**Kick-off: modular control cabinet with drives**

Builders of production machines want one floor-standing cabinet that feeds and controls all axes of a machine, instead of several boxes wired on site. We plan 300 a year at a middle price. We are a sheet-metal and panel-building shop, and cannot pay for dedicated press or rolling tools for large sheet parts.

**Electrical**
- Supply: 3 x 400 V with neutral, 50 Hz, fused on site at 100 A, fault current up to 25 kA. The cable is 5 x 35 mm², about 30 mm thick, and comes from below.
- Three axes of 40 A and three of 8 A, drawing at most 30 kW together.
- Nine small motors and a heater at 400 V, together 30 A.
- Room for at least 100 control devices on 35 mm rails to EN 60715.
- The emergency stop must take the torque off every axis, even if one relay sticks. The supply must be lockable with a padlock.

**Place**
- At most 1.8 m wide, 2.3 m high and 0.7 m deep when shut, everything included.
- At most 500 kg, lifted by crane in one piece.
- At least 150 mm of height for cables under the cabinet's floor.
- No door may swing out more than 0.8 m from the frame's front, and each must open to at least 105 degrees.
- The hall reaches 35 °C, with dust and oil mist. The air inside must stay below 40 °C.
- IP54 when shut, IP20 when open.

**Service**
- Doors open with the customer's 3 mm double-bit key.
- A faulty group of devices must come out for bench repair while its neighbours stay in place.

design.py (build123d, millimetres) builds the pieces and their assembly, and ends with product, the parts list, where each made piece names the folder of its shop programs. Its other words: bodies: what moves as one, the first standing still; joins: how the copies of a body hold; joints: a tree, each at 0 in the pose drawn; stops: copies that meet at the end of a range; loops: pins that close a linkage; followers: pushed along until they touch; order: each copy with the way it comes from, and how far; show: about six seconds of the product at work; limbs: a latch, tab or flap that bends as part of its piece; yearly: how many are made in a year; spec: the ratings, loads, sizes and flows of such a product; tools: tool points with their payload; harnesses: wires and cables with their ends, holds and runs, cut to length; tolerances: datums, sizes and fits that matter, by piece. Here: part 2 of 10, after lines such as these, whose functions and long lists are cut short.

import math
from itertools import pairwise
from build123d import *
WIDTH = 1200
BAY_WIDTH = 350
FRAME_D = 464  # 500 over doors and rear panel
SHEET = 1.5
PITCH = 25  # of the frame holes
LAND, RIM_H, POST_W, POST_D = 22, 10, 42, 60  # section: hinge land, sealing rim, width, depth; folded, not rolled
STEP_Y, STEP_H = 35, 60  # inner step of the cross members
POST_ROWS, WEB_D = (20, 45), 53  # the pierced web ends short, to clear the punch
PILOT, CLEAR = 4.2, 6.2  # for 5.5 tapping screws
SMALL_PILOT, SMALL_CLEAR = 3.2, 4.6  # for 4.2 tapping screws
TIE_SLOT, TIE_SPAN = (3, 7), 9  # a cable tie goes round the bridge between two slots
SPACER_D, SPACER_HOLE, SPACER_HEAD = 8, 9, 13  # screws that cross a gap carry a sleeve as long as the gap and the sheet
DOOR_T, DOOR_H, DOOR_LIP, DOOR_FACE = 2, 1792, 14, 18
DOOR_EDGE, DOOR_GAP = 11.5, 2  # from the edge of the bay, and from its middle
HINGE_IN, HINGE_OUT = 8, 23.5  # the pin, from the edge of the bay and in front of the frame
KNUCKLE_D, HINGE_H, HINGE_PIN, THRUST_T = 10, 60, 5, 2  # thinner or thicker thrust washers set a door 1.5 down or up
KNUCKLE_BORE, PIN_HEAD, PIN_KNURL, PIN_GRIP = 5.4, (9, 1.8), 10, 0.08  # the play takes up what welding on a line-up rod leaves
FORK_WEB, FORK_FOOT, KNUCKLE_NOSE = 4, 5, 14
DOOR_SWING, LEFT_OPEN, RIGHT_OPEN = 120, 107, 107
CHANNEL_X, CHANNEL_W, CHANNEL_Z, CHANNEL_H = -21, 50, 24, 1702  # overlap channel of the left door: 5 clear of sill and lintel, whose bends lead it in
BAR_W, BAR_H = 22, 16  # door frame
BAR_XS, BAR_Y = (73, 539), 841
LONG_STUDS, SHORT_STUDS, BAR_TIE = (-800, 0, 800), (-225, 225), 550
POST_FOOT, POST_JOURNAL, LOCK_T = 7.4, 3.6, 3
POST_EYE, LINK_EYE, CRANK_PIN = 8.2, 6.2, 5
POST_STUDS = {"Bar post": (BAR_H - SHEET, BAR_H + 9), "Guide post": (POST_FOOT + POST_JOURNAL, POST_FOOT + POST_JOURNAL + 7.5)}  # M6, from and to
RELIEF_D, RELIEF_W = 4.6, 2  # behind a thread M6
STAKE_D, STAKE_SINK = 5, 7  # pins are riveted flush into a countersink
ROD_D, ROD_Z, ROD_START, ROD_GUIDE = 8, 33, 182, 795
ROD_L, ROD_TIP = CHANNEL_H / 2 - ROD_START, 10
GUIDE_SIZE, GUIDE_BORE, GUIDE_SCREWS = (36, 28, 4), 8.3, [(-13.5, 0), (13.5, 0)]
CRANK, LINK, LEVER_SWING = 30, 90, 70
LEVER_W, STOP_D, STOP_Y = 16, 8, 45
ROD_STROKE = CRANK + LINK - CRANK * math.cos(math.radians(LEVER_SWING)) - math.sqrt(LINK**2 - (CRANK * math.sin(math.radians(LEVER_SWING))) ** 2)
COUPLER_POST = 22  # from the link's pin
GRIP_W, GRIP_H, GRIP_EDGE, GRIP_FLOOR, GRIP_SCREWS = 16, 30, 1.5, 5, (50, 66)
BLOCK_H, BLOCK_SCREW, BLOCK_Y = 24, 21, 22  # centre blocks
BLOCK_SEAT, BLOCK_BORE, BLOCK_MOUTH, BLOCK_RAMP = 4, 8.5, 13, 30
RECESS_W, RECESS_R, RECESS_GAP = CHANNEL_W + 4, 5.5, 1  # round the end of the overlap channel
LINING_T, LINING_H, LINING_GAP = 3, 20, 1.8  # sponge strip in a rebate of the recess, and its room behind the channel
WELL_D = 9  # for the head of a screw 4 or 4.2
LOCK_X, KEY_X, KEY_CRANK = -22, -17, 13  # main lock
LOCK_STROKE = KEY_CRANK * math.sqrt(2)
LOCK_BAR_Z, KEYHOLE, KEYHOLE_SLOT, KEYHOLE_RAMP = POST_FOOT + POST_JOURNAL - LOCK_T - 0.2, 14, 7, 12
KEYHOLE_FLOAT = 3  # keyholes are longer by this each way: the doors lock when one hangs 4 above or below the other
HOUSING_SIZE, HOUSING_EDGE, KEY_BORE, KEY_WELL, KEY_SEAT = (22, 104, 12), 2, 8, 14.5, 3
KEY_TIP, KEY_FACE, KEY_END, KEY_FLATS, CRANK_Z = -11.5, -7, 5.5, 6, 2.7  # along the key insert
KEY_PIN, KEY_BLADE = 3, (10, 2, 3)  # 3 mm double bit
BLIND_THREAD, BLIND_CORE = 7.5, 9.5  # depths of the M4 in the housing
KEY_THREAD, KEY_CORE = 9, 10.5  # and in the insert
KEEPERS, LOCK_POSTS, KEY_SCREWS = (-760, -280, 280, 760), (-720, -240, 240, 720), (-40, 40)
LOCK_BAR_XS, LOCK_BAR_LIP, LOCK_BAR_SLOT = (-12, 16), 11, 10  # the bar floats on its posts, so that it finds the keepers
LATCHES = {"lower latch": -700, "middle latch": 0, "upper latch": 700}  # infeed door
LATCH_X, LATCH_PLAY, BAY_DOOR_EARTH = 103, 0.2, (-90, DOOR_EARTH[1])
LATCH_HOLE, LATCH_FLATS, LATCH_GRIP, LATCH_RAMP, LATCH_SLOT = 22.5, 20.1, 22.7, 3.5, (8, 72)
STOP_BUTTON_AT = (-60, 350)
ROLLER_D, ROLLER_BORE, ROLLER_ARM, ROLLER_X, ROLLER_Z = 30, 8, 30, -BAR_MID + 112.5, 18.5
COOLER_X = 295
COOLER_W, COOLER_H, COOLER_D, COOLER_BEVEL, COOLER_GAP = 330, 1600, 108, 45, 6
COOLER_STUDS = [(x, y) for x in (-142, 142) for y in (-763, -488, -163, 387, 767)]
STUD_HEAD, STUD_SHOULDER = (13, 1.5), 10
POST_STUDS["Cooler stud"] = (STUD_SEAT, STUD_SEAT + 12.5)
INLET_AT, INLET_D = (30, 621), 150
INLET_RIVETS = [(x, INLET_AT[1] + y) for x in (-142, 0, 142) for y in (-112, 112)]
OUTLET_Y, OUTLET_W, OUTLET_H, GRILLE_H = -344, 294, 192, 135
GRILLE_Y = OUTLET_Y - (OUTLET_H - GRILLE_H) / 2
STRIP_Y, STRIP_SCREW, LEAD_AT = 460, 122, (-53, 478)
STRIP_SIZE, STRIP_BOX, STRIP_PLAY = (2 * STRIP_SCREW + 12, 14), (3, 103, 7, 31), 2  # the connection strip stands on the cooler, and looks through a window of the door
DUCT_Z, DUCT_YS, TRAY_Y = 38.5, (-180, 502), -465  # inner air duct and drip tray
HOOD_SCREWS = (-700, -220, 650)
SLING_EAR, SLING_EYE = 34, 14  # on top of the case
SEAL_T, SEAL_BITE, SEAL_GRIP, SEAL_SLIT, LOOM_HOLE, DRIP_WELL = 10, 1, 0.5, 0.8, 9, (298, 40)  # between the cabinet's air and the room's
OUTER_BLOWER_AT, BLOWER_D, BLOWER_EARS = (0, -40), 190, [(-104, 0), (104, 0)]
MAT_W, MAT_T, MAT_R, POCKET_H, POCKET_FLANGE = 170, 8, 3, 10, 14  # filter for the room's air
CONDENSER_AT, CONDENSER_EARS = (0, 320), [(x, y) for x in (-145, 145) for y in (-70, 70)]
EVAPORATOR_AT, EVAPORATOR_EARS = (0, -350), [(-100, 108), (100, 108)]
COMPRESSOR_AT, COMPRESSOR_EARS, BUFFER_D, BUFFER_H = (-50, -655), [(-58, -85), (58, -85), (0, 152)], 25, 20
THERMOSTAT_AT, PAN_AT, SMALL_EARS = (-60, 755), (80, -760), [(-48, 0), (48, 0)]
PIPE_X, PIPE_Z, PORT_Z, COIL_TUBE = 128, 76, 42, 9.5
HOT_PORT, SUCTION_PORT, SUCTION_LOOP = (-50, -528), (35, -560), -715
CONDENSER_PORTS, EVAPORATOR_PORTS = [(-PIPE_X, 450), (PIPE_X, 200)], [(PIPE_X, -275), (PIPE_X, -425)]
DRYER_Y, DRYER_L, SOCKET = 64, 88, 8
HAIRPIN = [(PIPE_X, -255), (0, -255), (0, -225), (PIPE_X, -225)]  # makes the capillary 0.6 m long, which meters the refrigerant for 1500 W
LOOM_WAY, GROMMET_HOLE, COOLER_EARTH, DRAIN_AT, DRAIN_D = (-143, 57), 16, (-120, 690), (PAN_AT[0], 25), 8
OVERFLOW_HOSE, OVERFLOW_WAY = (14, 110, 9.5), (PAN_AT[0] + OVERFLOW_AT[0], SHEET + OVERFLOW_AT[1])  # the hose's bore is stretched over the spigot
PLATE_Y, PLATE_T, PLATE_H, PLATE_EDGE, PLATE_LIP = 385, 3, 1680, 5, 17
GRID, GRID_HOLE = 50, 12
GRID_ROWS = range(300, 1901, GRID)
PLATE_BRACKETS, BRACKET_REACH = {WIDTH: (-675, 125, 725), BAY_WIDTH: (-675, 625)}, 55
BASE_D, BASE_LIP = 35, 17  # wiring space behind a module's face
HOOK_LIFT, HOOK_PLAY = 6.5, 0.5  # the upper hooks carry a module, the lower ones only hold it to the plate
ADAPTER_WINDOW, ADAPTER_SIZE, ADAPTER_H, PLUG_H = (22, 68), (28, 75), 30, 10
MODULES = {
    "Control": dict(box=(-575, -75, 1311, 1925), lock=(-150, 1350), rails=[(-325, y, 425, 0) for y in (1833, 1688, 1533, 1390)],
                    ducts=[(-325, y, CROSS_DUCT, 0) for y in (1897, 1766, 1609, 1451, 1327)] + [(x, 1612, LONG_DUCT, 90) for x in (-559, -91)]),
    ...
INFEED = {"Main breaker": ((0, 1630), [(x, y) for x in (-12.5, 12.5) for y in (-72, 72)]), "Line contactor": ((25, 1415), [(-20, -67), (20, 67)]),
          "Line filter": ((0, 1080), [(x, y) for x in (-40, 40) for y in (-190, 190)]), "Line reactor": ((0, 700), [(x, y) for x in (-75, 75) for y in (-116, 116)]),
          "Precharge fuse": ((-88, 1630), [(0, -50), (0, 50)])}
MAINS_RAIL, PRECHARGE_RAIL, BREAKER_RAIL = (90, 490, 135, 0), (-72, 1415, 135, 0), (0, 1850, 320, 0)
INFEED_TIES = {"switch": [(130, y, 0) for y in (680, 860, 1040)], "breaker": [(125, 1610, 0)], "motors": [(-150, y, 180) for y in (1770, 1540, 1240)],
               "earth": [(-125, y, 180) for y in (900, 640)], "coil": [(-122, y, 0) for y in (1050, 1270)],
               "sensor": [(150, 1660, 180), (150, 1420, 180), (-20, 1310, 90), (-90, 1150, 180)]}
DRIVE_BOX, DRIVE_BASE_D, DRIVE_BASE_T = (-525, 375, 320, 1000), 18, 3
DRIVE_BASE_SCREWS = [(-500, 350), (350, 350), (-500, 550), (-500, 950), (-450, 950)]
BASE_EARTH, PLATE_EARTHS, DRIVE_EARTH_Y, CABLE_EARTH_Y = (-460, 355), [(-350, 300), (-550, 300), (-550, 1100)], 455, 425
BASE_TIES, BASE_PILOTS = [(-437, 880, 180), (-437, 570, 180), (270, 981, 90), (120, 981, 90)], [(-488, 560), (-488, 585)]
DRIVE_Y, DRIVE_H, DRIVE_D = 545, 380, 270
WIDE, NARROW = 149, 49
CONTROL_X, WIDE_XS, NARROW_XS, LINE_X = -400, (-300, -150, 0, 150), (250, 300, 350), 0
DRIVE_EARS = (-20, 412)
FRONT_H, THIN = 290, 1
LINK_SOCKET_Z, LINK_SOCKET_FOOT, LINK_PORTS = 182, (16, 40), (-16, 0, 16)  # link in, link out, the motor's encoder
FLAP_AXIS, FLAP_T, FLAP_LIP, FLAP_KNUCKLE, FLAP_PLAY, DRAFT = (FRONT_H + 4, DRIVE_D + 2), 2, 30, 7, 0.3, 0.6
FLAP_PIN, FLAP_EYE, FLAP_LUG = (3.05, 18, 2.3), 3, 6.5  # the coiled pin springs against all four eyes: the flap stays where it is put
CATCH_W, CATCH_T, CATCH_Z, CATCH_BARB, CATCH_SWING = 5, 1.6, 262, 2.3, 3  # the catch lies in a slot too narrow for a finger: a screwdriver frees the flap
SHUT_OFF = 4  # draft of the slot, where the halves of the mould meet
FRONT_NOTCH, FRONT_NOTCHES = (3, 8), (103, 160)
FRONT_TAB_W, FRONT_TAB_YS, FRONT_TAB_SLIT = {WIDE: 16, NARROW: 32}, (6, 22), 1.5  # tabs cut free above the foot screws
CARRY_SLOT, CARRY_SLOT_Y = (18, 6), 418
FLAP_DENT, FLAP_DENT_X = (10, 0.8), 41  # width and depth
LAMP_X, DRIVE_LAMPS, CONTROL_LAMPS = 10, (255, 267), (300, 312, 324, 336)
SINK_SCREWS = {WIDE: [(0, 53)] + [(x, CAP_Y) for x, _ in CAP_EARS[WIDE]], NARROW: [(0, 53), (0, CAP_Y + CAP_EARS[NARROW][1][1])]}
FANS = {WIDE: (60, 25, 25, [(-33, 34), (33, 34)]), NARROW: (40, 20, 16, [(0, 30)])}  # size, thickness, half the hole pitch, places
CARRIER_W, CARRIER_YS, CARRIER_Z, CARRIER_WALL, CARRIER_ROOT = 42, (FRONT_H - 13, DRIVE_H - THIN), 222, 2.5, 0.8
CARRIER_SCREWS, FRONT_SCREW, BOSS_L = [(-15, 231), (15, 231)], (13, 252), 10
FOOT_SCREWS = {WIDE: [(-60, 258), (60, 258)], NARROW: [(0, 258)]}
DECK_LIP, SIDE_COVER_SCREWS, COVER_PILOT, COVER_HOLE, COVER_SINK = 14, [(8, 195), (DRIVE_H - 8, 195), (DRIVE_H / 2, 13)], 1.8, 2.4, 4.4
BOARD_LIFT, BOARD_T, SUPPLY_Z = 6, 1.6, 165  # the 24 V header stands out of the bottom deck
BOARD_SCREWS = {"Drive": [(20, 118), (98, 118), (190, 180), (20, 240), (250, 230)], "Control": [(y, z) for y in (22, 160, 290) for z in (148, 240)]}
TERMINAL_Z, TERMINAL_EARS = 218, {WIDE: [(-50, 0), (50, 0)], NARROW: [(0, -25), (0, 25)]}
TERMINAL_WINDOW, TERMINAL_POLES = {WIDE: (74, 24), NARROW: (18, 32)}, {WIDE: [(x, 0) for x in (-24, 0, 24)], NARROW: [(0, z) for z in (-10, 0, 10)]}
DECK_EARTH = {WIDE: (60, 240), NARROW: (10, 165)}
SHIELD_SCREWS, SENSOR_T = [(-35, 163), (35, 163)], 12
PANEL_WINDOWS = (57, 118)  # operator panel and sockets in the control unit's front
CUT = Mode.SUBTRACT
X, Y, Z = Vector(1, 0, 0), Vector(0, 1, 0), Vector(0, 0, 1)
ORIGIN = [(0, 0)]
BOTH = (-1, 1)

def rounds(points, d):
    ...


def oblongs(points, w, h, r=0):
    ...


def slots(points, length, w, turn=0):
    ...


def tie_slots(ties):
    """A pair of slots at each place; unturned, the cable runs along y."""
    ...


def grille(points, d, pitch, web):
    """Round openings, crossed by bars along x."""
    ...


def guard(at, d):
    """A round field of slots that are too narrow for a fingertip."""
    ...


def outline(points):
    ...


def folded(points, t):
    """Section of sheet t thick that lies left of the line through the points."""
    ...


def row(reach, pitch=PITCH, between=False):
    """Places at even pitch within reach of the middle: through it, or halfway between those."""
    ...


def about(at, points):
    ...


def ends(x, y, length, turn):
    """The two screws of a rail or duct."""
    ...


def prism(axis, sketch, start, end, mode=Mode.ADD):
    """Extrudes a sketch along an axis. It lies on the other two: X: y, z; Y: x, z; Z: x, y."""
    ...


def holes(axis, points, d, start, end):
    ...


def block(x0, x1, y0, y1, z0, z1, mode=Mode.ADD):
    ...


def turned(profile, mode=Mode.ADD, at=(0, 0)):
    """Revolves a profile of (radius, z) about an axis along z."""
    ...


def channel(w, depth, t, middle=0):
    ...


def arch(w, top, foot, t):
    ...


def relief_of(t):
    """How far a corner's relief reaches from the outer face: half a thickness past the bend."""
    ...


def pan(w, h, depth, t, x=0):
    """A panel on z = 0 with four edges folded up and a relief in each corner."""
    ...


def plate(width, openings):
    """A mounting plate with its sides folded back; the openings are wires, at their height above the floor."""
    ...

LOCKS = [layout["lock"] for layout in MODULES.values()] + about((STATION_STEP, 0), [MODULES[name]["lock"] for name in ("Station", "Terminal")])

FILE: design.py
GRID_THREADS = LOCKS + DRIVE_BASE_SCREWS + PLATE_EARTHS  # the pilot holes that a module uses are tapped M5
INFEED_THREADS = [p for unit in INFEED.values() for p in about(*unit)] + [p for rail in (MAINS_RAIL, PRECHARGE_RAIL, BREAKER_RAIL) for p in ends(*rail)]


def make_grid_plate():
    reach = WIDTH / 2 - 20
    squares = [Pos(x, y) * Wire.make_rect(GRID_HOLE, GRID_HOLE) for x in row(reach, GRID, True) for y in GRID_ROWS]
    pilots = [Pos(x, y) * Wire.make_circle((5 if (x, y) in GRID_THREADS else PILOT) / 2) for x in row(reach, GRID) for y in GRID_ROWS]
    return plate(WIDTH, squares + pilots)


def make_infeed_plate():
    ties = tie_slots([place for places in INFEED_TIES.values() for place in places])
    return plate(BAY_WIDTH, [Pos(*p) * Wire.make_circle(2.5) for p in INFEED_THREADS] + list(ties.wires()))


def make_plate_bracket():
    reach = FRAME_D - POST_ROWS[1] - PLATE_Y - PLATE_T
    with BuildPart() as part:
        prism("Z", folded([(0, reach + 12), (0, 0), (BRACKET_REACH + 12, 0)], PLATE_T), -PITCH - 12, PITCH + 12)
        holes("X", [(reach, s * PITCH) for s in BOTH], CLEAR, 0, PLATE_T)
        holes("Y", [(BRACKET_REACH, 0)], 6, 0, PLATE_T)
    return part.part


def middle(box):
    return (box[0] + box[1]) / 2, (box[2] + box[3]) / 2


def within(box, points):
    """Points of the plate, from the middle of a module."""
    return [(p[0] - middle(box)[0], p[1] - middle(box)[1]) for p in points]


def cut_tie_slots(box, ties, face):
    prism("Z", tie_slots([(*at, turn) for at, (*_, turn) in zip(within(box, ties), ties)]), *face, CUT)


def hooked_tray(box, depth, t):
    """A tray whose side walls end in four hooks for the grid; neighbours share a column of holes."""
    w, h, relief = box[1] - box[0] - 2, box[3] - box[2], relief_of(t)
    prism("Y", arch(w, depth, 0, t), relief - h / 2, h / 2 - relief)
    prism("X", arch(h, depth, depth - BASE_LIP, t), relief - w / 2, w / 2 - relief)
    rows = [y for y in GRID_ROWS if box[2] + relief + GRID_HOLE <= y <= box[3] - relief + 1]
    for y, play in ((rows[0], HOOK_PLAY), (rows[-1], 0)):
        seat, throat = y - middle(box)[1] - GRID_HOLE / 2, -PLATE_T - 0.3
        hook = outline([(seat + play, 0), (seat + play, throat), (seat - 4.5, throat), (seat - 6, throat - 1), (seat - 6, throat - 5), (seat + 5, throat - 5), (seat + 5, 0)])
        prism("X", hook, -w / 2, t - w / 2)
        prism("X", hook, w / 2 - t, w / 2)


def module_base(box, lock, rails, ducts=(), adapters=(), signal_adapters=(), feeds=(), slots=(), pilots=(), ties=()):
    wall, face = (box[3] - box[2]) / 2, (BASE_D - SHEET, BASE_D)
    (x, y), = within(box, [lock])
    tab = [(abs(y) - 8, 0), (wall, 0), (wall, BASE_D - BASE_LIP)]  # for the screw that bars lifting
    with BuildPart() as part:
        hooked_tray(box, BASE_D, SHEET)
        prism("X", folded(tab if y > 0 else [(-u, z) for u, z in reversed(tab)], SHEET), x - 10, x + 10)
        holes("Z", [(x, y)], CLEAR, 0, SHEET)
        holes("Z", [(x, y)], 12, *face)
        holes("Z", within(box, [p for run in (*rails, *ducts) for p in ends(*run)] + list(pilots)), SMALL_PILOT, *face)
        if ties:
            cut_tie_slots(box, ties, face)
        for adapter in (*adapters, *signal_adapters, *feeds):
            prism("Z", oblongs(within(box, [adapter]), *ADAPTER_WINDOW[::-1 if adapter[2] else 1]), *face, CUT)
        for slot in slots:
            prism("Z", oblongs(within(box, [slot]), slot[2], 16, 3), *face, CUT)
    return part.part


def make_control_base():
    return module_base(**MODULES["Control"])


def make_contactor_base():
    return module_base(**MODULES["Contactor"])


def make_station_base():
    return module_base(**MODULES["Station"])


def make_terminal_base():
    return module_base(**MODULES["Terminal"])


def make_supply_base():
    return module_base(**MODULES["Supply"])


def make_inverter_base():
    return module_base(**MODULES["Inverter"])


def make_starter_base():
    return module_base(**MODULES["Starter"])


def make_interface_base():
    return module_base(**MODULES["Interface"])


def drive_ears(w):
    return [(x, y) for x in ((-GRID, GRID) if w == WIDE else (0,)) for y in DRIVE_EARS]


DRIVE_SEATS = [(CONTROL_X, NARROW), *[(x, WIDE) for x in WIDE_XS], *[(x, NARROW) for x in NARROW_XS]]
DRIVE_EARTHS = [(x + DECK_EARTH[w][0], DRIVE_EARTH_Y) for x, w in DRIVE_SEATS]
CABLE_EARTHS = {x: (x + DECK_EARTH[w][0], CABLE_EARTH_Y) for x, w in DRIVE_SEATS[1:]}  # for the earth cores of the line cable and the machine's motor cables
DRIVE_THREADS = within(DRIVE_BOX, [p for x, w in DRIVE_SEATS for p in about((x, DRIVE_Y), drive_ears(w))] + DRIVE_EARTHS + [*CABLE_EARTHS.values(), BASE_EARTH])
DRIVE_ADAPTER = (-472, 440)


def make_drive_base():
    face = (DRIVE_BASE_D - DRIVE_BASE_T, DRIVE_BASE_D)
    with BuildPart() as part:
        hooked_tray(DRIVE_BOX, DRIVE_BASE_D, DRIVE_BASE_T)
        holes("Z", within(DRIVE_BOX, DRIVE_BASE_SCREWS), SPACER_HOLE, *face)
        holes("Z", DRIVE_THREADS, 6, *face)
        holes("Z", within(DRIVE_BOX, BASE_PILOTS), PILOT, *face)
        cut_tie_slots(DRIVE_BOX, BASE_TIES, face)
        prism("Z", oblongs(within(DRIVE_BOX, [DRIVE_ADAPTER]), *ADAPTER_WINDOW[::-1]), *face, CUT)
    return part.part


# ================================================================ doors, hinges and locks
LEAF_W = WIDTH / 2 - DOOR_EDGE - DOOR_GAP
LEAF_X = DOOR_GAP + LEAF_W / 2


def on_door(points):
    """Points of the cooler, as the right door has them."""
    return [(-COOLER_X - x, y) for x, y in points]


def leaf(side):
    """A pan whose free edge is notched where it crosses the frame's sealing rim."""
    pan(LEAF_W, DOOR_H, DOOR_LIP, DOOR_T, side * LEAF_X)
    prism("Z", oblongs([(0, s * (CHANNEL_H / 2 + 15)) for s in BOTH], 10, 30), DOOR_FACE - RIM_H - 1, DOOR_LIP, CUT)


def make_left_door():
    lip, floor = CHANNEL_X - CHANNEL_W / 2 + DOOR_T, CHANNEL_Z - DOOR_T
    with BuildPart() as part:
        leaf(1)
        prism("Y", folded([(lip, DOOR_FACE - RIM_H), (lip, floor), (DOOR_GAP, floor), (DOOR_GAP, DOOR_LIP)], DOOR_T), -CHANNEL_H / 2, CHANNEL_H / 2)
        holes("Z", [p for s in BOTH for p in about((CHANNEL_X, s * ROD_GUIDE), GUIDE_SCREWS)], SMALL_PILOT, floor, CHANNEL_Z)
    return part.part


def make_right_door():
    with BuildPart() as part:
        leaf(-1)
        holes("Z", on_door([INLET_AT]), INLET_D + 10, 0, DOOR_T)
        prism("Z", oblongs(on_door([(0, OUTLET_Y)]), OUTLET_W, OUTLET_H, 2), 0, DOOR_T, CUT)
        holes("Z", on_door(COOLER_STUDS), 7, 0, DOOR_T)
        holes("Z", on_door(INLET_RIVETS), 4.1, 0, DOOR_T)
        for at, (w, h) in ((ORIGIN, STRIP_SIZE), ([middle(STRIP_BOX)], (STRIP_BOX[1] - STRIP_BOX[0], STRIP_BOX[3] - STRIP_BOX[2]))):
            prism("Z", oblongs(about((-COOLER_X, STRIP_Y), at), w + 2 * STRIP_PLAY, h + 2 * STRIP_PLAY, 2), 0, DOOR_T, CUT)
        holes("Z", [(KEY_X, 0)], 8.5, 0, DOOR_T)
        holes("Z", [(KEY_X, y) for y in KEY_SCREWS], 4.5, 0, DOOR_T)
    return part.part


def make_infeed_door():
    with BuildPart() as part:
        pan(BAY_WIDTH - 2 * DOOR_EDGE, DOOR_H, DOOR_LIP, DOOR_T)
        holes("Z", [STOP_BUTTON_AT], 22.5, 0, DOOR_T)  # 22 mm hole
        with BuildSketch():  # quarter-turn cut-out, 22.5 with flats of 20.1
            with Locations(*[(LATCH_X, y) for y in LATCHES.values()]):
                Circle(LATCH_HOLE / 2)
            with Locations((LATCH_X, 0)):
                Rectangle(LATCH_FLATS, DOOR_H, mode=Mode.INTERSECT)
        extrude(amount=DOOR_T, mode=CUT)
    return part.part


def door_bar(length, studs, ties=()):
    with BuildPart() as part:
        prism("Y", arch(BAR_W, BAR_H, 0, SHEET), -length / 2, length / 2)
        holes("Z", [(0, y) for y in row(length / 2 - 10) if y not in studs], PILOT, 0, BAR_H)
        holes("Z", [(0, y) for y in studs], 7, 0, BAR_H)
        prism("Z", oblongs([(0, y) for y in row(length / 2 - 15, between=True)], 4.5, 10), 0, BAR_H, CUT)
        for y in ties:  # a cable tie passes under the bar
            block(-BAR_W, BAR_W, y - TIE_SLOT[1] / 2, y + TIE_SLOT[1] / 2, 0, TIE_SLOT[0], CUT)
    return part.part


def make_long_door_bar():
    return door_bar(2 * BAR_Y - BAR_W - 1, LONG_STUDS, [BAR_TIE])


def make_short_door_bar():
    return door_bar(BAR_XS[1] - BAR_XS[0] + BAR_W, SHORT_STUDS)


def stud_end(seat, top):
    """Profile of a thread M6 on a shoulder, with its relief and its chamfer."""
    return [(RELIEF_D / 2, seat), (RELIEF_D / 2, seat + RELIEF_W), (3, seat + RELIEF_W), (3, top - 0.8), (2.2, top), (0, top)]


def riveted_end(hand):
    """Profile of a pin's tail from its shoulder at z = 0, through a plate, as it is spread into the countersink."""
    r = STAKE_D / 2 - 0.02
    return [(r, 0), (r, hand * (LOCK_T - STAKE_SINK / 2 + r)), (STAKE_SINK / 2, hand * LOCK_T), (0, hand * LOCK_T)]


def rivet_holes(*places):
    with Locations(*places):
        CounterSinkHole(STAKE_D / 2, STAKE_SINK / 2, LOCK_T, 90)


def make_bar_post():
    """Welded on the leaf; a door bar's web lies on its shoulder"""
    seat, top = POST_STUDS["Bar post"]
    with BuildPart() as part:
        turned([(0, 0), (9, 0), (9, seat - 1.6), (7.4, seat), *stud_end(seat, top)])
    return part.part


def make_hinge_fork():
    """Its arms are thicker than its web; they take the door's blow on the web between them."""
    r, web = KNUCKLE_D / 2, FORK_WEB / 2
    with BuildPart() as part:
        with BuildSketch():
            Circle(r)
            Polygon((-r, 0), (web, 0), (web, HINGE_OUT), (web - FORK_FOOT, HINGE_OUT), (-r, KNUCKLE_NOSE), align=None)
            Circle(HINGE_PIN / 2, mode=CUT)
        extrude(amount=HINGE_H / 2, both=True)
        block(-r, r, -r, r + 0.7, -HINGE_H / 4, HINGE_H / 4, CUT)
        prism("Z", oblongs([(-web - r, 0)], KNUCKLE_D, 2 * KNUCKLE_NOSE + 4, 1), -HINGE_H / 4, HINGE_H / 4, CUT)
    return part.part


def make_hinge_knuckle():
    """Welded on the door; its nose meets the fork at the end of the swing."""
    r, web, face = KNUCKLE_D / 2, FORK_WEB / 2, HINGE_OUT - DOOR_FACE
    with BuildPart() as part:
        with BuildSketch():
            Circle(r)
            Polygon((0, 0), (5, 0), (8, face - 3), (22, face - 3), (22, face), (2, face), (0, r), align=None)
            with Locations(Rot(0, 0, DOOR_SWING)):
                Polygon((-web, -4.5), (-web, KNUCKLE_NOSE), (-web - 4, KNUCKLE_NOSE), (-web - 5.5, 3), align=None)
            Circle(KNUCKLE_BORE / 2, mode=CUT)
        extrude(amount=HINGE_H / 4 - THRUST_T, both=True)
    return part.part


PIN_PROFILE = [(0, 0), (HINGE_PIN / 2 - 0.5, 0), (HINGE_PIN / 2, 1.5), (HINGE_PIN / 2, HINGE_H), (PIN_HEAD[0] / 2, HINGE_H),
               (PIN_HEAD[0] / 2, HINGE_H + PIN_HEAD[1] - 0.6), (PIN_HEAD[0] / 2 - 0.6, HINGE_H + PIN_HEAD[1]), (0, HINGE_H + PIN_HEAD[1])]


def make_hinge_pin():
    """Driven in from above; the knurl under its head grips the fork."""
    with BuildPart() as part:
        turned(PIN_PROFILE)
        prism("Z", rounds(ORIGIN, HINGE_PIN + PIN_GRIP), HINGE_H - 1 - PIN_KNURL, HINGE_H - 1)
    return part.part


def make_guide_post():
    """Welded stud on which a lock bar slides or the lever turns."""
    seat, top = POST_STUDS["Guide post"]
    with BuildPart() as part:
        turned([(0, 0), (9, 0), (9, POST_FOOT - 0.5), (8.5, POST_FOOT), (4, POST_FOOT), (4, seat), *stud_end(seat, top)])
    return part.part


def make_stop_pin():
    with BuildPart() as part:
        turned([(0, 0), (STOP_D / 2, 0), (STOP_D / 2, 10), (STOP_D / 2 - 0.4, 10.4), (0, 10.4)])
    return part.part


def make_keeper():
    """Mushroom stud in the overlap channel, caught by a keyhole of the lock bar; the cone under its head draws the door in by 3.5"""
    with BuildPart() as part:
        turned([(0, 0), (8, 0), (8, 2), (3, 6), (3, 11.6), (6, 15.8), (6, 16.5), (3.5, 18), (0, 18)])
    return part.part


def make_toggle_lever():
    with BuildPart() as part:
        prism("Z", slots([(0, 18.5)], 113, LEVER_W, 90), 0, LOCK_T)
        holes("Z", ORIGIN, POST_EYE, 0, LOCK_T)
        rivet_holes((0, -CRANK, LOCK_T), (0, CRANK, LOCK_T))
        holes("Z", [(0, y) for y in GRIP_SCREWS], 4, 0, LOCK_T)
    return part.part


def make_lever_grip():
    with BuildPart() as part:
        prism("X", outline([(12, 0), (76, 0), (96, 14), (150, 14), (150, GRIP_H), (24, GRIP_H), (12, 18)]), -GRIP_W / 2, GRIP_W / 2)
        fillet(part.edges().filter_by(Axis.X).filter_by(lambda edge: not edge.is_interior), 5)
        fillet(part.edges().filter_by(Axis.X).sort_by_distance((0, 96, 14))[0], 10)
        chamfer(part.faces().filter_by(Axis.X).edges(), GRIP_EDGE)
        holes("Z", [(0, y) for y in GRIP_SCREWS], SMALL_CLEAR, 0, GRIP_FLOOR)
        holes("Z", [(0, y) for y in GRIP_SCREWS], WELL_D, GRIP_FLOOR, GRIP_H)
    return part.part


def make_toggle_link():
    with BuildPart() as part:
        prism("Z", slots([(0, LINK / 2)], LINK + 14, 14, 90), 0, LOCK_T)
        holes("Z", [(0, 0), (0, LINK)], LINK_EYE, 0, LOCK_T)
    return part.part


def make_link_pin():
    with BuildPart() as part:
        turned([(0, -5.4), (4.6, -5.4), (5, -5), (5, -3.9), (3, -3.9), (3, 0), *riveted_end(1)])
    return part.part


def make_rod_coupler():
    fork = ROD_START - CRANK - LINK
    with BuildPart() as part:
        prism("Z", oblongs([(0, 38)], 18, 94, 3), 0, LOCK_T)
        rivet_holes((0, 0, LOCK_T))
        prism("Z", slots([(0, COUPLER_POST + ROD_STROKE / 2)], ROD_STROKE + POST_EYE, POST_EYE, 90), 0, LOCK_T, CUT)
        block(-ROD_D / 2, ROD_D / 2, fork, fork + 30, 0, LOCK_T, CUT)
    return part.part


def make_push_rod():
    with BuildPart() as part:
        turned([(0, 0), (ROD_D / 2, 0), (ROD_D / 2, ROD_L - ROD_TIP), (1.5, ROD_L), (0, ROD_L)])
    return part.part


def make_rod_guide():
    (w, length, t), axis = GUIDE_SIZE, (0, ROD_Z - CHANNEL_Z)
    with BuildPart() as part:
        block(-w / 2, w / 2, -length / 2, length / 2, 0, t)
        block(-6, 6, -length / 2, length / 2, 0, axis[1])
        fillet(part.edges().filter_by(Axis.Y).group_by(Axis.Z)[1].sort_by(Axis.X)[1:3], 3.5)
        prism("Y", rounds([axis], 12), -length / 2, length / 2)
        holes("Y", [axis], GUIDE_BORE, -length / 2, length / 2)
        holes("Z", GUIDE_SCREWS, SMALL_CLEAR, 0, t)
    return part.part


def recess(gap, inset=0):
    """Outline round the overlap channel, at a gap behind it; it runs out past the sealing rim."""
    return oblongs([(0, -RIM_H)], RECESS_W - 2 * inset, 2 * (RIM_H + CHANNEL_Z - DOOR_FACE + gap - inset), RECESS_R - inset)


def make_centre_block():
    """Stands round the end of the overlap channel; its ramp draws the rod and the door in."""
    rod = (0, ROD_Z - DOOR_FACE)
    with BuildPart() as part:
        prism("Z", outline([(-37, -RIM_H), (37, -RIM_H), (37, 12), (27, STEP_Y - 3), (-27, STEP_Y - 3), (-37, 12)]), 0, BLOCK_H)
        prism("Z", recess(RECESS_GAP), 0, BLOCK_H, CUT)
        prism("Z", recess(LINING_GAP), 0, LINING_H, CUT)
        with Locations((*rod, BLOCK_H)):
            CounterSinkHole(BLOCK_BORE / 2, BLOCK_MOUTH / 2, BLOCK_H, 2 * BLOCK_RAMP)
        holes("Z", [(s * BLOCK_SCREW, BLOCK_Y) for s in BOTH], SMALL_CLEAR, 0, BLOCK_SEAT)
        holes("Z", [(s * BLOCK_SCREW, BLOCK_Y) for s in BOTH], WELL_D, BLOCK_SEAT, BLOCK_H)
    return part.part


def make_centre_seal():
    """Lines a centre block, at its free thickness: it carries the seal round the overlap channel, from one door's gasket to the other's."""
    with BuildPart() as part:
        prism("Z", recess(LINING_GAP), 0, LINING_H)
        prism("Z", recess(LINING_GAP, LINING_T), 0, LINING_H, CUT)
        split(bisect_by=Plane.XZ.offset(RIM_H), keep=Keep.BOTTOM)
    return part.part


def make_lock_bar():
    """An angle, drawn unlocked: it drops by LOCK_STROKE, and its four keyholes catch the keepers."""
    rise, pin = LOCK_STROKE / 2, KEY_X - LOCK_X - (KEY_CRANK + LOCK_STROKE / 2) / 2
    ramp = [(KEYHOLE / 2 - 0.5, 2 + KEYHOLE_FLOAT), (KEYHOLE_SLOT / 2, KEYHOLE_RAMP)]
    with BuildPart() as part:
        prism("Y", folded([(LOCK_BAR_XS[0], 0), (LOCK_BAR_XS[1], 0), (LOCK_BAR_XS[1], LOCK_BAR_LIP)], LOCK_T), KEEPERS[0] - 10, KEEPERS[-1] + 10)
        block(LOCK_BAR_XS[0], LOCK_BAR_XS[1] - relief_of(LOCK_T), KEEPERS[0] - 40, KEEPERS[-1] + 40, 0, LOCK_T)
        prism("Z", oblongs([(-5, rise)], 20, 30, 3), 0, LOCK_T)
        prism("Z", slots([(pin, rise)], 10, 5.2), 0, LOCK_T, CUT)
        prism("Z", slots([(0, y + rise) for y in LOCK_POSTS], LOCK_STROKE + POST_EYE, LOCK_BAR_SLOT, 90), 0, LOCK_T, CUT)
        prism("Z", slots([(0, y + rise) for y in KEEPERS], LOCK_STROKE + 9 + 2 * KEYHOLE_FLOAT, KEYHOLE_SLOT, 90), 0, LOCK_T, CUT)
        prism("Z", slots([(0, y) for y in KEEPERS], KEYHOLE + 2 * KEYHOLE_FLOAT, KEYHOLE, 90), 0, LOCK_T, CUT)
        for y in KEEPERS:
            prism("Z", outline(about((0, y), ramp + [(-u, v) for u, v in reversed(ramp)])), 0, LOCK_T, CUT)
    return part.part


def make_lock_housing():
    w, h, t = HOUSING_SIZE
    with BuildPart() as part:
        prism("Z", oblongs(ORIGIN, w, h, 8), -t, 0)
        chamfer(part.edges().group_by(Axis.Z)[0], HOUSING_EDGE)
        holes("Z", ORIGIN, KEY_BORE, -t, 0)
        holes("Z", ORIGIN, KEY_WELL, -t, -KEY_SEAT)
        holes("Z", [(0, y) for y in KEY_SCREWS], 4, -BLIND_THREAD, 0)
        holes("Z", [(0, y) for y in KEY_SCREWS], 3.3, -BLIND_CORE, 0)
    return part.part


def make_key_insert():
    """For a 3 mm double-bit key; two flats drive the crank."""
    pin, head, shank = KEY_PIN / 2, KEY_WELL / 2 - 0.25, KEY_BORE / 2 - 0.05
    with BuildPart() as part:
        turned([(0, KEY_TIP), (pin, KEY_TIP), (pin, KEY_FACE), (head, KEY_FACE), (head, -KEY_SEAT), (shank, -KEY_SEAT), (shank, KEY_END - 0.4), (shank - 0.4, KEY_END), (0, KEY_END)])
        prism("Z", oblongs(ORIGIN, *KEY_BLADE[:2]), KEY_FACE - KEY_BLADE[2], KEY_FACE)
        prism("Z", oblongs([(0, s * (KEY_FLATS / 2 + 1)) for s in BOTH], 10, 2), CRANK_Z, KEY_END, CUT)
        holes("Z", ORIGIN, 4, KEY_END - KEY_THREAD, KEY_END)
        holes("Z", ORIGIN, 3.3, KEY_END - KEY_CORE, KEY_END)
    return part.part


def make_lock_crank():
    with BuildPart() as part:
        with BuildSketch():
            Circle(KEY_BORE / 2 + 0.05)
            Rectangle(10, KEY_FLATS + 0.15, mode=Mode.INTERSECT)
        seat = extrude(amount=LOCK_T, mode=Mode.PRIVATE)
        prism("Z", rounds(ORIGIN, 16), 0, LOCK_T)
        prism("Z", slots([(KEY_CRANK / 2, 0)], KEY_CRANK + 11, 11), 0, LOCK_T)
        add(seat, mode=CUT)
        holes("Z", [(KEY_CRANK, 0)], CRANK_PIN, 0, LOCK_T)
    return part.part


def make_roller_bracket():
    with BuildPart() as part:
        prism("Y", folded([(-22, 0), (ROLLER_ARM, 0), (ROLLER_ARM, ROLLER_Z + 9)], LOCK_T), -10, 10)
        holes("Z", [(s * PITCH / 2, 0) for s in BOTH], CLEAR, 0, LOCK_T)
        rivet_holes(Pos(ROLLER_ARM - LOCK_T, 0, ROLLER_Z) * Rot(0, -90, 0))
    return part.part


def make_roller():
    """Rides up on the sill and takes the cooler's weight as the door shuts."""
    with BuildPart() as part:
        prism("Z", rounds(ORIGIN, ROLLER_D), 0, 10)
        chamfer(part.edges().filter_by(GeomType.CIRCLE), 1)
        holes("Z", ORIGIN, ROLLER_BORE, 0, 10)
    return part.part


def make_roller_axle():
    journal = ROLLER_BORE / 2 - 0.05
    with BuildPart() as part:
        turned([*reversed(riveted_end(-1)), (journal, 0), (journal, 10.4), (6, 10.4), (6, 12), (5.6, 12.4), (0, 12.4)])
    return part.part


def make_inlet_plate():
    with BuildPart() as part:
        prism("Z", oblongs(ORIGIN, 350, 244, 3), 0, SHEET)
        holes("Z", [(-INLET_AT[0], 0)], INLET_D + 10, 0, SHEET)
        holes("Z", about((0, -INLET_AT[1]), INLET_RIVETS), 4.1, 0, SHEET)
    return part.part


def make_inlet_ring():
    with BuildPart() as part:
        prism("Z", oblongs([(-10, 0)], 210, 198, 3), 0, SHEET)
        holes("Z", ORIGIN, INLET_D, 0, SHEET)
    return part.part


CASE_W, RELIEF = COOLER_W - 2 * SHEET, relief_of(SHEET)
SHELF_W, SHELF_H = CASE_W - 2 * (SHEET + RELIEF), COOLER_D - 2.5


def bevel_shelves(y0, y1):
    """Trims the shelves between y0 and y1 to the hood."""
    edge = COOLER_W / 2 - 4
    for s in BOTH:
        prism("Y", outline([(s * edge, COOLER_D - COOLER_BEVEL), (s * edge, COOLER_D), (s * (edge - COOLER_BEVEL), COOLER_D)]), y0, y1, CUT)


def pierce_shelves(y0, y1):
    """The loom passes all the shelves, the pipes only the lowest."""
    holes("Y", [LOOM_WAY], GROMMET_HOLE, y0, y1)
    prism("Y", slots([(s * PIPE_X, PIPE_Z + 20) for s in BOTH], 52, 12, 90), y0, y0 + SHEET, CUT)

def make_cooler_back():
    pilots = about(INLET_AT, BLOWER_EARS) + about(EVAPORATOR_AT, EVAPORATOR_EARS) + about(THERMOSTAT_AT, SMALL_EARS) + about(PAN_AT, SMALL_EARS)
    with BuildPart() as part:
        prism("Y", channel(CASE_W, DUCT_Z, SHEET), RELIEF - COOLER_H / 2, COOLER_H / 2 - RELIEF)
        prism("X", channel(COOLER_H, SHELF_H, SHEET), RELIEF - CASE_W / 2, CASE_W / 2 - RELIEF)
        bevel_shelves(-COOLER_H / 2, COOLER_H / 2)
        holes("Z", [INLET_AT], INLET_D + 10, 0, SHEET)
        prism("Z", oblongs([(0, GRILLE_Y)], OUTLET_W - 16, GRILLE_H - 16, 3), 0, SHEET, CUT)
        holes("Z", COOLER_STUDS, STUD_SHOULDER + 0.2, 0, SHEET)
        holes("Z", [LEAD_AT], GROMMET_HOLE, 0, SHEET)
        holes("Z", pilots + [(s * STRIP_SCREW, STRIP_Y) for s in BOTH], SMALL_PILOT, 0, SHEET)
        holes("Y", [OVERFLOW_WAY], OVERFLOW_HOSE[0] + 1, -COOLER_H / 2, SHEET - COOLER_H / 2)
        holes("Z", about(COMPRESSOR_AT, COMPRESSOR_EARS), 6.6, 0, SHEET)
        for s in BOTH:  # the side walls end in ears for a sling
            block(s * CASE_W / 2, s * (CASE_W / 2 - SHEET), 0, COOLER_H / 2 + SLING_EAR, RELIEF, DUCT_Z)
        holes("X", [((COOLER_H + SLING_EAR) / 2, (RELIEF + DUCT_Z) / 2)], SLING_EYE, -CASE_W / 2, CASE_W / 2)
        holes("X", [(y, 15) for y in HOOD_SCREWS], SMALL_PILOT, -CASE_W / 2, CASE_W / 2)
    return part.part


def make_cooler_stud():
    """Welded into the back; the door is clamped on its shoulder, which sets the gasket's squeeze."""
    (head, t), (seat, top) = STUD_HEAD, POST_STUDS["Cooler stud"]
    with BuildPart() as part:
        turned([(0, 0), (head / 2, 0), (head / 2, t), (STUD_SHOULDER / 2, t), (STUD_SHOULDER / 2, seat), *stud_end(seat, top)])
    return part.part


def shelf_seal(floor, pipes=(), loom=True, well=False):
    """Closed-cell foam on a shelf, larger than the case by its bite; slits let it onto the pipes once these are brazed."""
    x, top, low = CASE_W / 2 + SEAL_BITE, COOLER_D - SHEET + SEAL_BITE, floor - SEAL_BITE
    right = [(x - SHEET, low), (x - SHEET, DUCT_Z), (x, DUCT_Z + SHEET)] if floor < DUCT_Z else [(x, low)]
    right += [(x, top - COOLER_BEVEL), (x - COOLER_BEVEL, top)]
    with BuildPart() as part:
        prism("Z", outline(right + [(-u, v) for u, v in reversed(right)]), 0, SEAL_T)
        for s, name in zip(BOTH, pipes):
            holes("Z", [(s * PIPE_X, PIPE_Z)], PIPES[name][1] - SEAL_GRIP, 0, SEAL_T)
            block(s * PIPE_X, s * x, PIPE_Z - SEAL_SLIT / 2, PIPE_Z + SEAL_SLIT / 2, 0, SEAL_T, CUT)
        if loom:
            holes("Z", [LOOM_WAY], LOOM_HOLE, 0, SEAL_T)
        if well:
            prism("Z", oblongs([(0, DRAIN_AT[1] + 2)], *DRIP_WELL, 5), 0, SEAL_T, CUT)
    return part.part


def make_top_seal():
    return shelf_seal(SHEET, loom=False)


def make_upper_seal():
    return shelf_seal(DUCT_Z)


def make_lower_seal():
    return shelf_seal(DUCT_Z, ("Hot gas pipe", "Capillary"))


def make_drip_seal():
    """Its window is the rim that leads the condensate to the drain."""
    return shelf_seal(SHEET, ("Hot gas pipe", "Suction pipe"), well=True)


def make_cooler_hood():
    w, low = COOLER_W / 2, COOLER_D - COOLER_BEVEL
    fields = ((COMPRESSOR_AT[1], 60), (CONDENSER_AT[1], 145))
    with BuildPart() as part:
        prism("Y", folded([(w, 3), (w, low), (w - COOLER_BEVEL, COOLER_D), (COOLER_BEVEL - w, COOLER_D), (-w, low), (-w, 3)], SHEET), -COOLER_H / 2, COOLER_H / 2)
        prism("Z", oblongs([(x, at + y) for at, reach in fields for y in row(reach, 11) for x in (-74, 0, 74)], 70, 8), COOLER_D - SHEET, COOLER_D, CUT)
        prism("Z", guard(OUTER_BLOWER_AT, INLET_D + 10), COOLER_D - SHEET, COOLER_D, CUT)  # backs the mat, and guards the blower while the mat is out
        holes("X", [(y, 15) for y in HOOD_SCREWS], SMALL_CLEAR, -w, w)
    return part.part


def make_filter_pocket():
    """Open at the top, so that the mat is changed without a tool."""
    side, low, top = MAT_W / 2 + 0.5, -MAT_W / 2, POCKET_H - THIN
    right = [(side, top), (side, 0), (side + POCKET_FLANGE, 0)]
    with BuildPart() as part:
        prism("Y", folded([(-x, z) for x, z in reversed(right)] + right, THIN), low + relief_of(THIN), MAT_W / 2)
        prism("X", folded([(low, THIN), (low, top), (0, top)], THIN), 20 - side, side - 20)
        prism("Z", oblongs([(x, y) for x in (-53, 0, 53) for y in row(INLET_D / 2, 10, True) if x or y < 60], 51, 8), top, POCKET_H, CUT)
        holes("Z", [(0, MAT_W / 2)], 30, top, POCKET_H)  # for a thumb
    return part.part


def make_filter_mat():
    """Open-cell foam, washable."""
    with BuildPart() as part:
        prism("Z", oblongs(ORIGIN, MAT_W, MAT_W, MAT_R), 0, MAT_T)
    return part.part


def make_inlet_guard():
    """Keeps fingers out of the inner blower, whose screws hold it."""
    with BuildPart() as part:
        with BuildSketch():
            Circle(BLOWER_D / 2)
            SlotCenterToCenter(2 * BLOWER_EARS[1][0], 18)
        extrude(amount=THIN)
        prism("Z", guard(*ORIGIN, INLET_D), 0, THIN, CUT)
        holes("Z", BLOWER_EARS, SMALL_CLEAR, 0, THIN)
    return part.part


def make_cooler_partition():
    """Keeps the cabinet's air, which runs down behind it, from the room's."""
    low, high = DUCT_YS
    with BuildPart() as part:
        prism("Y", arch(CASE_W - 2 * SHEET, DUCT_Z, 4, SHEET), low + RELIEF, high - RELIEF)
        prism("X", folded([(low, SHELF_H), (low, DUCT_Z - SHEET), (high, DUCT_Z - SHEET), (high, SHELF_H)], SHEET), -SHELF_W / 2, SHELF_W / 2)
        bevel_shelves(low, high)
        pierce_shelves(low, high)
        holes("Z", about(OUTER_BLOWER_AT, BLOWER_EARS) + about(CONDENSER_AT, CONDENSER_EARS), SMALL_PILOT, 0, DUCT_Z)
    return part.part


def make_drip_shelf():
    with BuildPart() as part:
        prism("X", folded([(-16, SHEET), (0, SHEET), (0, SHELF_H)], SHEET), -SHELF_W / 2, SHELF_W / 2)
        bevel_shelves(-SHEET, 0)
        pierce_shelves(-SHEET, 0)
        holes("Y", [DRAIN_AT], DRAIN_D, -SHEET, 0)
    return part.part


def make_outlet_grille():
    mesh = [Pos(x, y) * Wire.make_rect(7, 7) for x in row(OUTLET_W / 2 - 12, 10) for y in row(GRILLE_H / 2 - 12, 10, True)]
    with BuildPart() as part:
        extrude(Face(Wire.make_rect(OUTLET_W, GRILLE_H), mesh), THIN, Z)
    return part.part


def pipe(points, d, wall):
    """Copper tube bent on twice its diameter, from its first point."""
    points = [Vector(p) - Vector(points[0]) for p in points]
    with BuildPart() as part:
        with BuildLine():
            FilletPolyline(*points, radius=2 * d)
        with BuildSketch(Plane(points[0], z_dir=points[1])):
            Circle(d / 2)
            Circle(d / 2 - wall, mode=CUT)
        sweep()
    return part.part


def over(*points):
    return [(*p, PIPE_Z) for p in points]


HOT_RUN = [(*HOT_PORT, PORT_Z), *over(HOT_PORT, (-PIPE_X, HOT_PORT[1]), CONDENSER_PORTS[0]), (*CONDENSER_PORTS[0], PORT_Z)]
LIQUID_RUN = [(*CONDENSER_PORTS[1], PORT_Z), *over(CONDENSER_PORTS[1], (PIPE_X, DRYER_Y + DRYER_L / 2 - SOCKET))]
CAPILLARY_RUN = [(*EVAPORATOR_PORTS[0], PORT_Z), *over(EVAPORATOR_PORTS[0], *HAIRPIN, (PIPE_X, DRYER_Y - DRYER_L / 2 + SOCKET))]
SUCTION_RUN = [(*EVAPORATOR_PORTS[1], PORT_Z), *over(EVAPORATOR_PORTS[1], (PIPE_X, SUCTION_LOOP), (SUCTION_PORT[0], SUCTION_LOOP), SUCTION_PORT), (*SUCTION_PORT, PORT_Z)]  # the loop takes up vibration
PIPES = {"Hot gas pipe": (HOT_RUN, 8, 0.8), "Liquid pipe": (LIQUID_RUN, 6, 0.8), "Capillary": (CAPILLARY_RUN, 3, 0.8), "Suction pipe": (SUCTION_RUN, 10, 1)}


def make_hot_gas_pipe():
    return pipe(*PIPES["Hot gas pipe"])


def make_liquid_pipe():
    return pipe(*PIPES["Liquid pipe"])


def make_capillary():
    return pipe(*PIPES["Capillary"])


def make_suction_pipe():
    return pipe(*PIPES["Suction pipe"])


# ================================================================ drives
SIDE_D = DRIVE_D - THIN


def notch_side(power=True):
    prism("X", oblongs([(0, SIDE_D), (DRIVE_H, SIDE_D)], 4, 2), -WIDE, WIDE, CUT)  # room for the front's bends
    if power:
        block(-WIDE, WIDE, FRONT_H + 12, DRIVE_H - 10, CARRIER_Z, SIDE_D, CUT)  # the DC bars pass here
        block(-WIDE, WIDE, FRONT_H - 3, FRONT_H + 1, FRONT_SCREW[1] - 8, SIDE_D, CUT)
        block(-WIDE, WIDE, FRONT_H, DRIVE_H - 10, DRIVE_D - 2 * FLAP_T, SIDE_D, CUT)  # the tooth that is left backs the flap's corner
        block(-WIDE, WIDE, FRONT_H, DRIVE_H, DRIVE_D - FLAP_T, SIDE_D, CUT)


def chassis(w, power=True):
    """Back and left wall; a low flange on the right takes the side cover."""
    ear = w / 2 - SHEET - relief_of(SHEET)
    with BuildPart() as part:
        prism("Y", folded([(-w / 2, SIDE_D), (-w / 2, 0), (0, 0)], SHEET), 0, DRIVE_H)
        prism("Y", folded([(0, 0), (w / 2 - SHEET, 0), (w / 2 - SHEET, 20)], SHEET), DECK_LIP + 2, DRIVE_H - DECK_LIP - 2)
        block(-ear, ear, DRIVE_EARS[0] - 14, DRIVE_EARS[1] + 16, 0, SHEET)
        holes("Z", drive_ears(w), 6.6, 0, SHEET)
        if w == WIDE:
            prism("Z", slots([(0, CARRY_SLOT_Y)], *CARRY_SLOT), 0, SHEET, CUT)  # for a lifting hook
        holes("X", BOARD_SCREWS["Drive" if power else "Control"], 4.2, -w / 2, 0)  # standoffs
        holes("X", SIDE_COVER_SCREWS[2:], COVER_PILOT, 0, w / 2)
        notch_side(power)
        if power:
            holes("Z", SINK_SCREWS[w], 7.1, 0, SHEET)
    return part.part


def make_side_cover():
    with BuildPart() as part:
        block(-SHEET, 0, 0, DRIVE_H, 3, SIDE_D)
        notch_side()
        with Locations(*[Pos(0, y, z) * Rot(0, 90, 0) for y, z in SIDE_COVER_SCREWS]):
            CounterSinkHole(COVER_HOLE / 2, COVER_SINK / 2, SHEET, 90)
    return part.part


def make_wide_chassis():
    return chassis(WIDE)


def make_narrow_chassis():
    return chassis(NARROW)


def make_control_chassis():
    return chassis(NARROW, False)


def deck(w, reach, vents):
    """End wall of a drive, spot welded to the chassis' back and side."""
    inner = w - 2 * SHEET
    prism("Z", channel(inner, DECK_LIP, THIN), SHEET + relief_of(THIN), CARRIER_Z - 10)
    prism("X", folded([(0, reach), (0, SHEET), (DECK_LIP, SHEET)], THIN), 3 - inner / 2, inner / 2 - 3)
    prism("Y", oblongs([(x, z) for x in row(w / 2 - 20, 44) for z in vents], 40 if w == WIDE else 32, 6), 0, THIN, CUT)
    holes("X", SIDE_COVER_SCREWS[:1], COVER_PILOT, -w / 2, w / 2)


def top_deck(w):
    with BuildPart() as part:
        deck(w, 238, range(10, 150, 8))
        holes("Y", CARRIER_SCREWS, SMALL_CLEAR, 0, THIN)
        holes("Y", [(0, CARRIER_SCREWS[0][1])], SMALL_PILOT, 0, THIN)  # for a full-height front
        prism("Y", oblongs([(0, LINK_SOCKET_Z)], *LINK_SOCKET_FOOT), 0, THIN, CUT)
    return part.part


def fan_screws(w):
    return [(x + s * FANS[w][2], z + s * FANS[w][2]) for x, z in FANS[w][3] for s in BOTH]


def bottom_deck(w):
    size, _, _, fans = FANS[w]
    with BuildPart() as part:
        deck(w, DRIVE_D - 4, range(120, 140, 8))
        prism("Y", grille(fans, size - 4, 9.5, 1.5), 0, THIN, CUT)
        holes("Y", fan_screws(w), SMALL_CLEAR, 0, THIN)
        holes("Y", FOOT_SCREWS[w] + about((0, TERMINAL_Z), TERMINAL_EARS[w]) + SHIELD_SCREWS * (w == WIDE), SMALL_PILOT, 0, THIN)
        prism("Y", oblongs([(0, TERMINAL_Z)], *TERMINAL_WINDOW[w]), 0, THIN, CUT)
        prism("Y", oblongs([(BOARD_LIFT + 7.5 - w / 2, SUPPLY_Z)], 13, 24), 0, THIN, CUT)
    return part.part


def make_wide_top_deck():
    return top_deck(WIDE)


def make_narrow_top_deck():
    return top_deck(NARROW)


def make_wide_bottom_deck():
    return bottom_deck(WIDE)


def make_narrow_bottom_deck():
    return bottom_deck(NARROW)


def front_cover(w, top, back):
    prism("X", folded([(top, back), (top, DRIVE_D), (-THIN, DRIVE_D), (-THIN, DRIVE_D - 20)], THIN), -w / 2, w / 2)
    holes("Y", FOOT_SCREWS[w], SMALL_CLEAR, -THIN, 0)
    side, (root, tip) = FRONT_TAB_W[w] / 2, FRONT_TAB_YS
    slit = [(side, tip), (side, root), (side + FRONT_TAB_SLIT, root), (side + FRONT_TAB_SLIT, tip + FRONT_TAB_SLIT)]
    for x, _ in FOOT_SCREWS[w]:
        prism("Z", outline(about((x, 0), slit + [(-u, v) for u, v in reversed(slit)])), DRIVE_D - THIN, DRIVE_D, CUT)


def drive_front(w):
    with BuildPart() as part:
        front_cover(w, FRONT_H, FRONT_SCREW[1] - 7)
        holes("Y", [FRONT_SCREW], SMALL_CLEAR, FRONT_H - THIN, FRONT_H)
        prism("Z", oblongs([(s * w / 2, y) for s in BOTH for y in FRONT_NOTCHES], *FRONT_NOTCH), DRIVE_D - THIN, DRIVE_D, CUT)  # for a blade, to lift it off
        holes("Z", [(LAMP_X - w / 2, y) for y in DRIVE_LAMPS], 3, DRIVE_D - THIN, DRIVE_D)  # lamps: ready, DC link
    return part.part


def make_wide_front():
    return drive_front(WIDE)


def make_narrow_front():
    return drive_front(NARROW)


def make_control_front():
    with BuildPart() as part:
        front_cover(NARROW, DRIVE_H + THIN, CARRIER_Z - 2)
        holes("Y", [(0, CARRIER_SCREWS[0][1])], SMALL_CLEAR, DRIVE_H, DRIVE_H + THIN)
        prism("Z", oblongs([(0, y) for y in PANEL_WINDOWS], 30, 40), DRIVE_D - THIN, DRIVE_D, CUT)
        holes("Z", [(LAMP_X - NARROW / 2, y) for y in CONTROL_LAMPS], 3, DRIVE_D - THIN, DRIVE_D)  # status lamps
    return part.part


def ribs(x0, x1, z0, z1, draft):
    """Sections of two ribs that mirror each other, from x0 to x1 at their tips on z1."""
    return Sketch([outline([(s * x, z) for x, z in ((x0 - draft, z0), (x1 + draft, z0), (x1, z1), (x0, z1))]).face() for s in BOTH])


def flap(w, eyes=True):
    """Covers the DC bars; drawn about its pin."""
    face, low, top = DRIVE_D - FLAP_AXIS[1], FRONT_H + FLAP_PLAY - FLAP_AXIS[0], DRIVE_H + FLAP_PLAY - FLAP_AXIS[0]
    under, side, r = face - FLAP_T, w / 2, FLAP_KNUCKLE / 2
    tip, lean = under - FLAP_LIP, FLAP_LIP * math.tan(math.radians(DRAFT))
    with BuildPart() as lugs:
        prism("X", outline([(low, face), (-low, face), (r, 0), (-r, 0)]), -side, side)
        prism("X", rounds(ORIGIN, FLAP_KNUCKLE), -side, side)
        prism("Y", ribs(FLAP_LUG + 0.1, FLAP_LUG + FLAP_T + 0.3, face, r + 0.5, 0.1), low, top, Mode.INTERSECT)
    with BuildPart() as part:
        prism("X", outline([(low, face), (low, under), (top, under), (top + lean, tip), (top + FLAP_T - lean, tip), (top + FLAP_T, under), (top + FLAP_T, face)]), -side, side)
        fillet(part.edges().filter_by(Axis.X).group_by(Axis.Z)[-1].sort_by(Axis.Y)[-1], FLAP_T - 0.5)
        for s in BOTH:
            prism("Y", outline([(s * side, under), (s * side, tip), (s * (side - lean), tip)]), top, top + FLAP_T, CUT)
        block(0.1 - FLAP_LUG, FLAP_LUG - 0.1, low, r + 1.3, under, face, CUT)  # room for the carrier's cheeks
        slot, sill = CATCH_W / 2 + 0.5, CATCH_Z - FLAP_PLAY - FLAP_AXIS[1]
        extrude(Pos(0, top + FLAP_T, sill) * oblongs(ORIGIN, 2 * slot, 3 * FLAP_T), face - sill, taper=-SHUT_OFF, mode=CUT)  # the catch hooks over its sill
        for s in BOTH * (w == WIDE):  # dents for a fingernail
            extrude(Pos(s * FLAP_DENT_X, top + FLAP_T, face - FLAP_DENT[1]) * oblongs(ORIGIN, FLAP_DENT[0], FLAP_DENT[0]), FLAP_DENT[1], taper=-SHUT_OFF, mode=CUT)
        add(lugs.part)
        if eyes:
            holes("X", ORIGIN, FLAP_EYE, -side, side)
    return part.part


def make_wide_flap():
    return flap(WIDE)


def make_narrow_flap():
    return flap(NARROW)
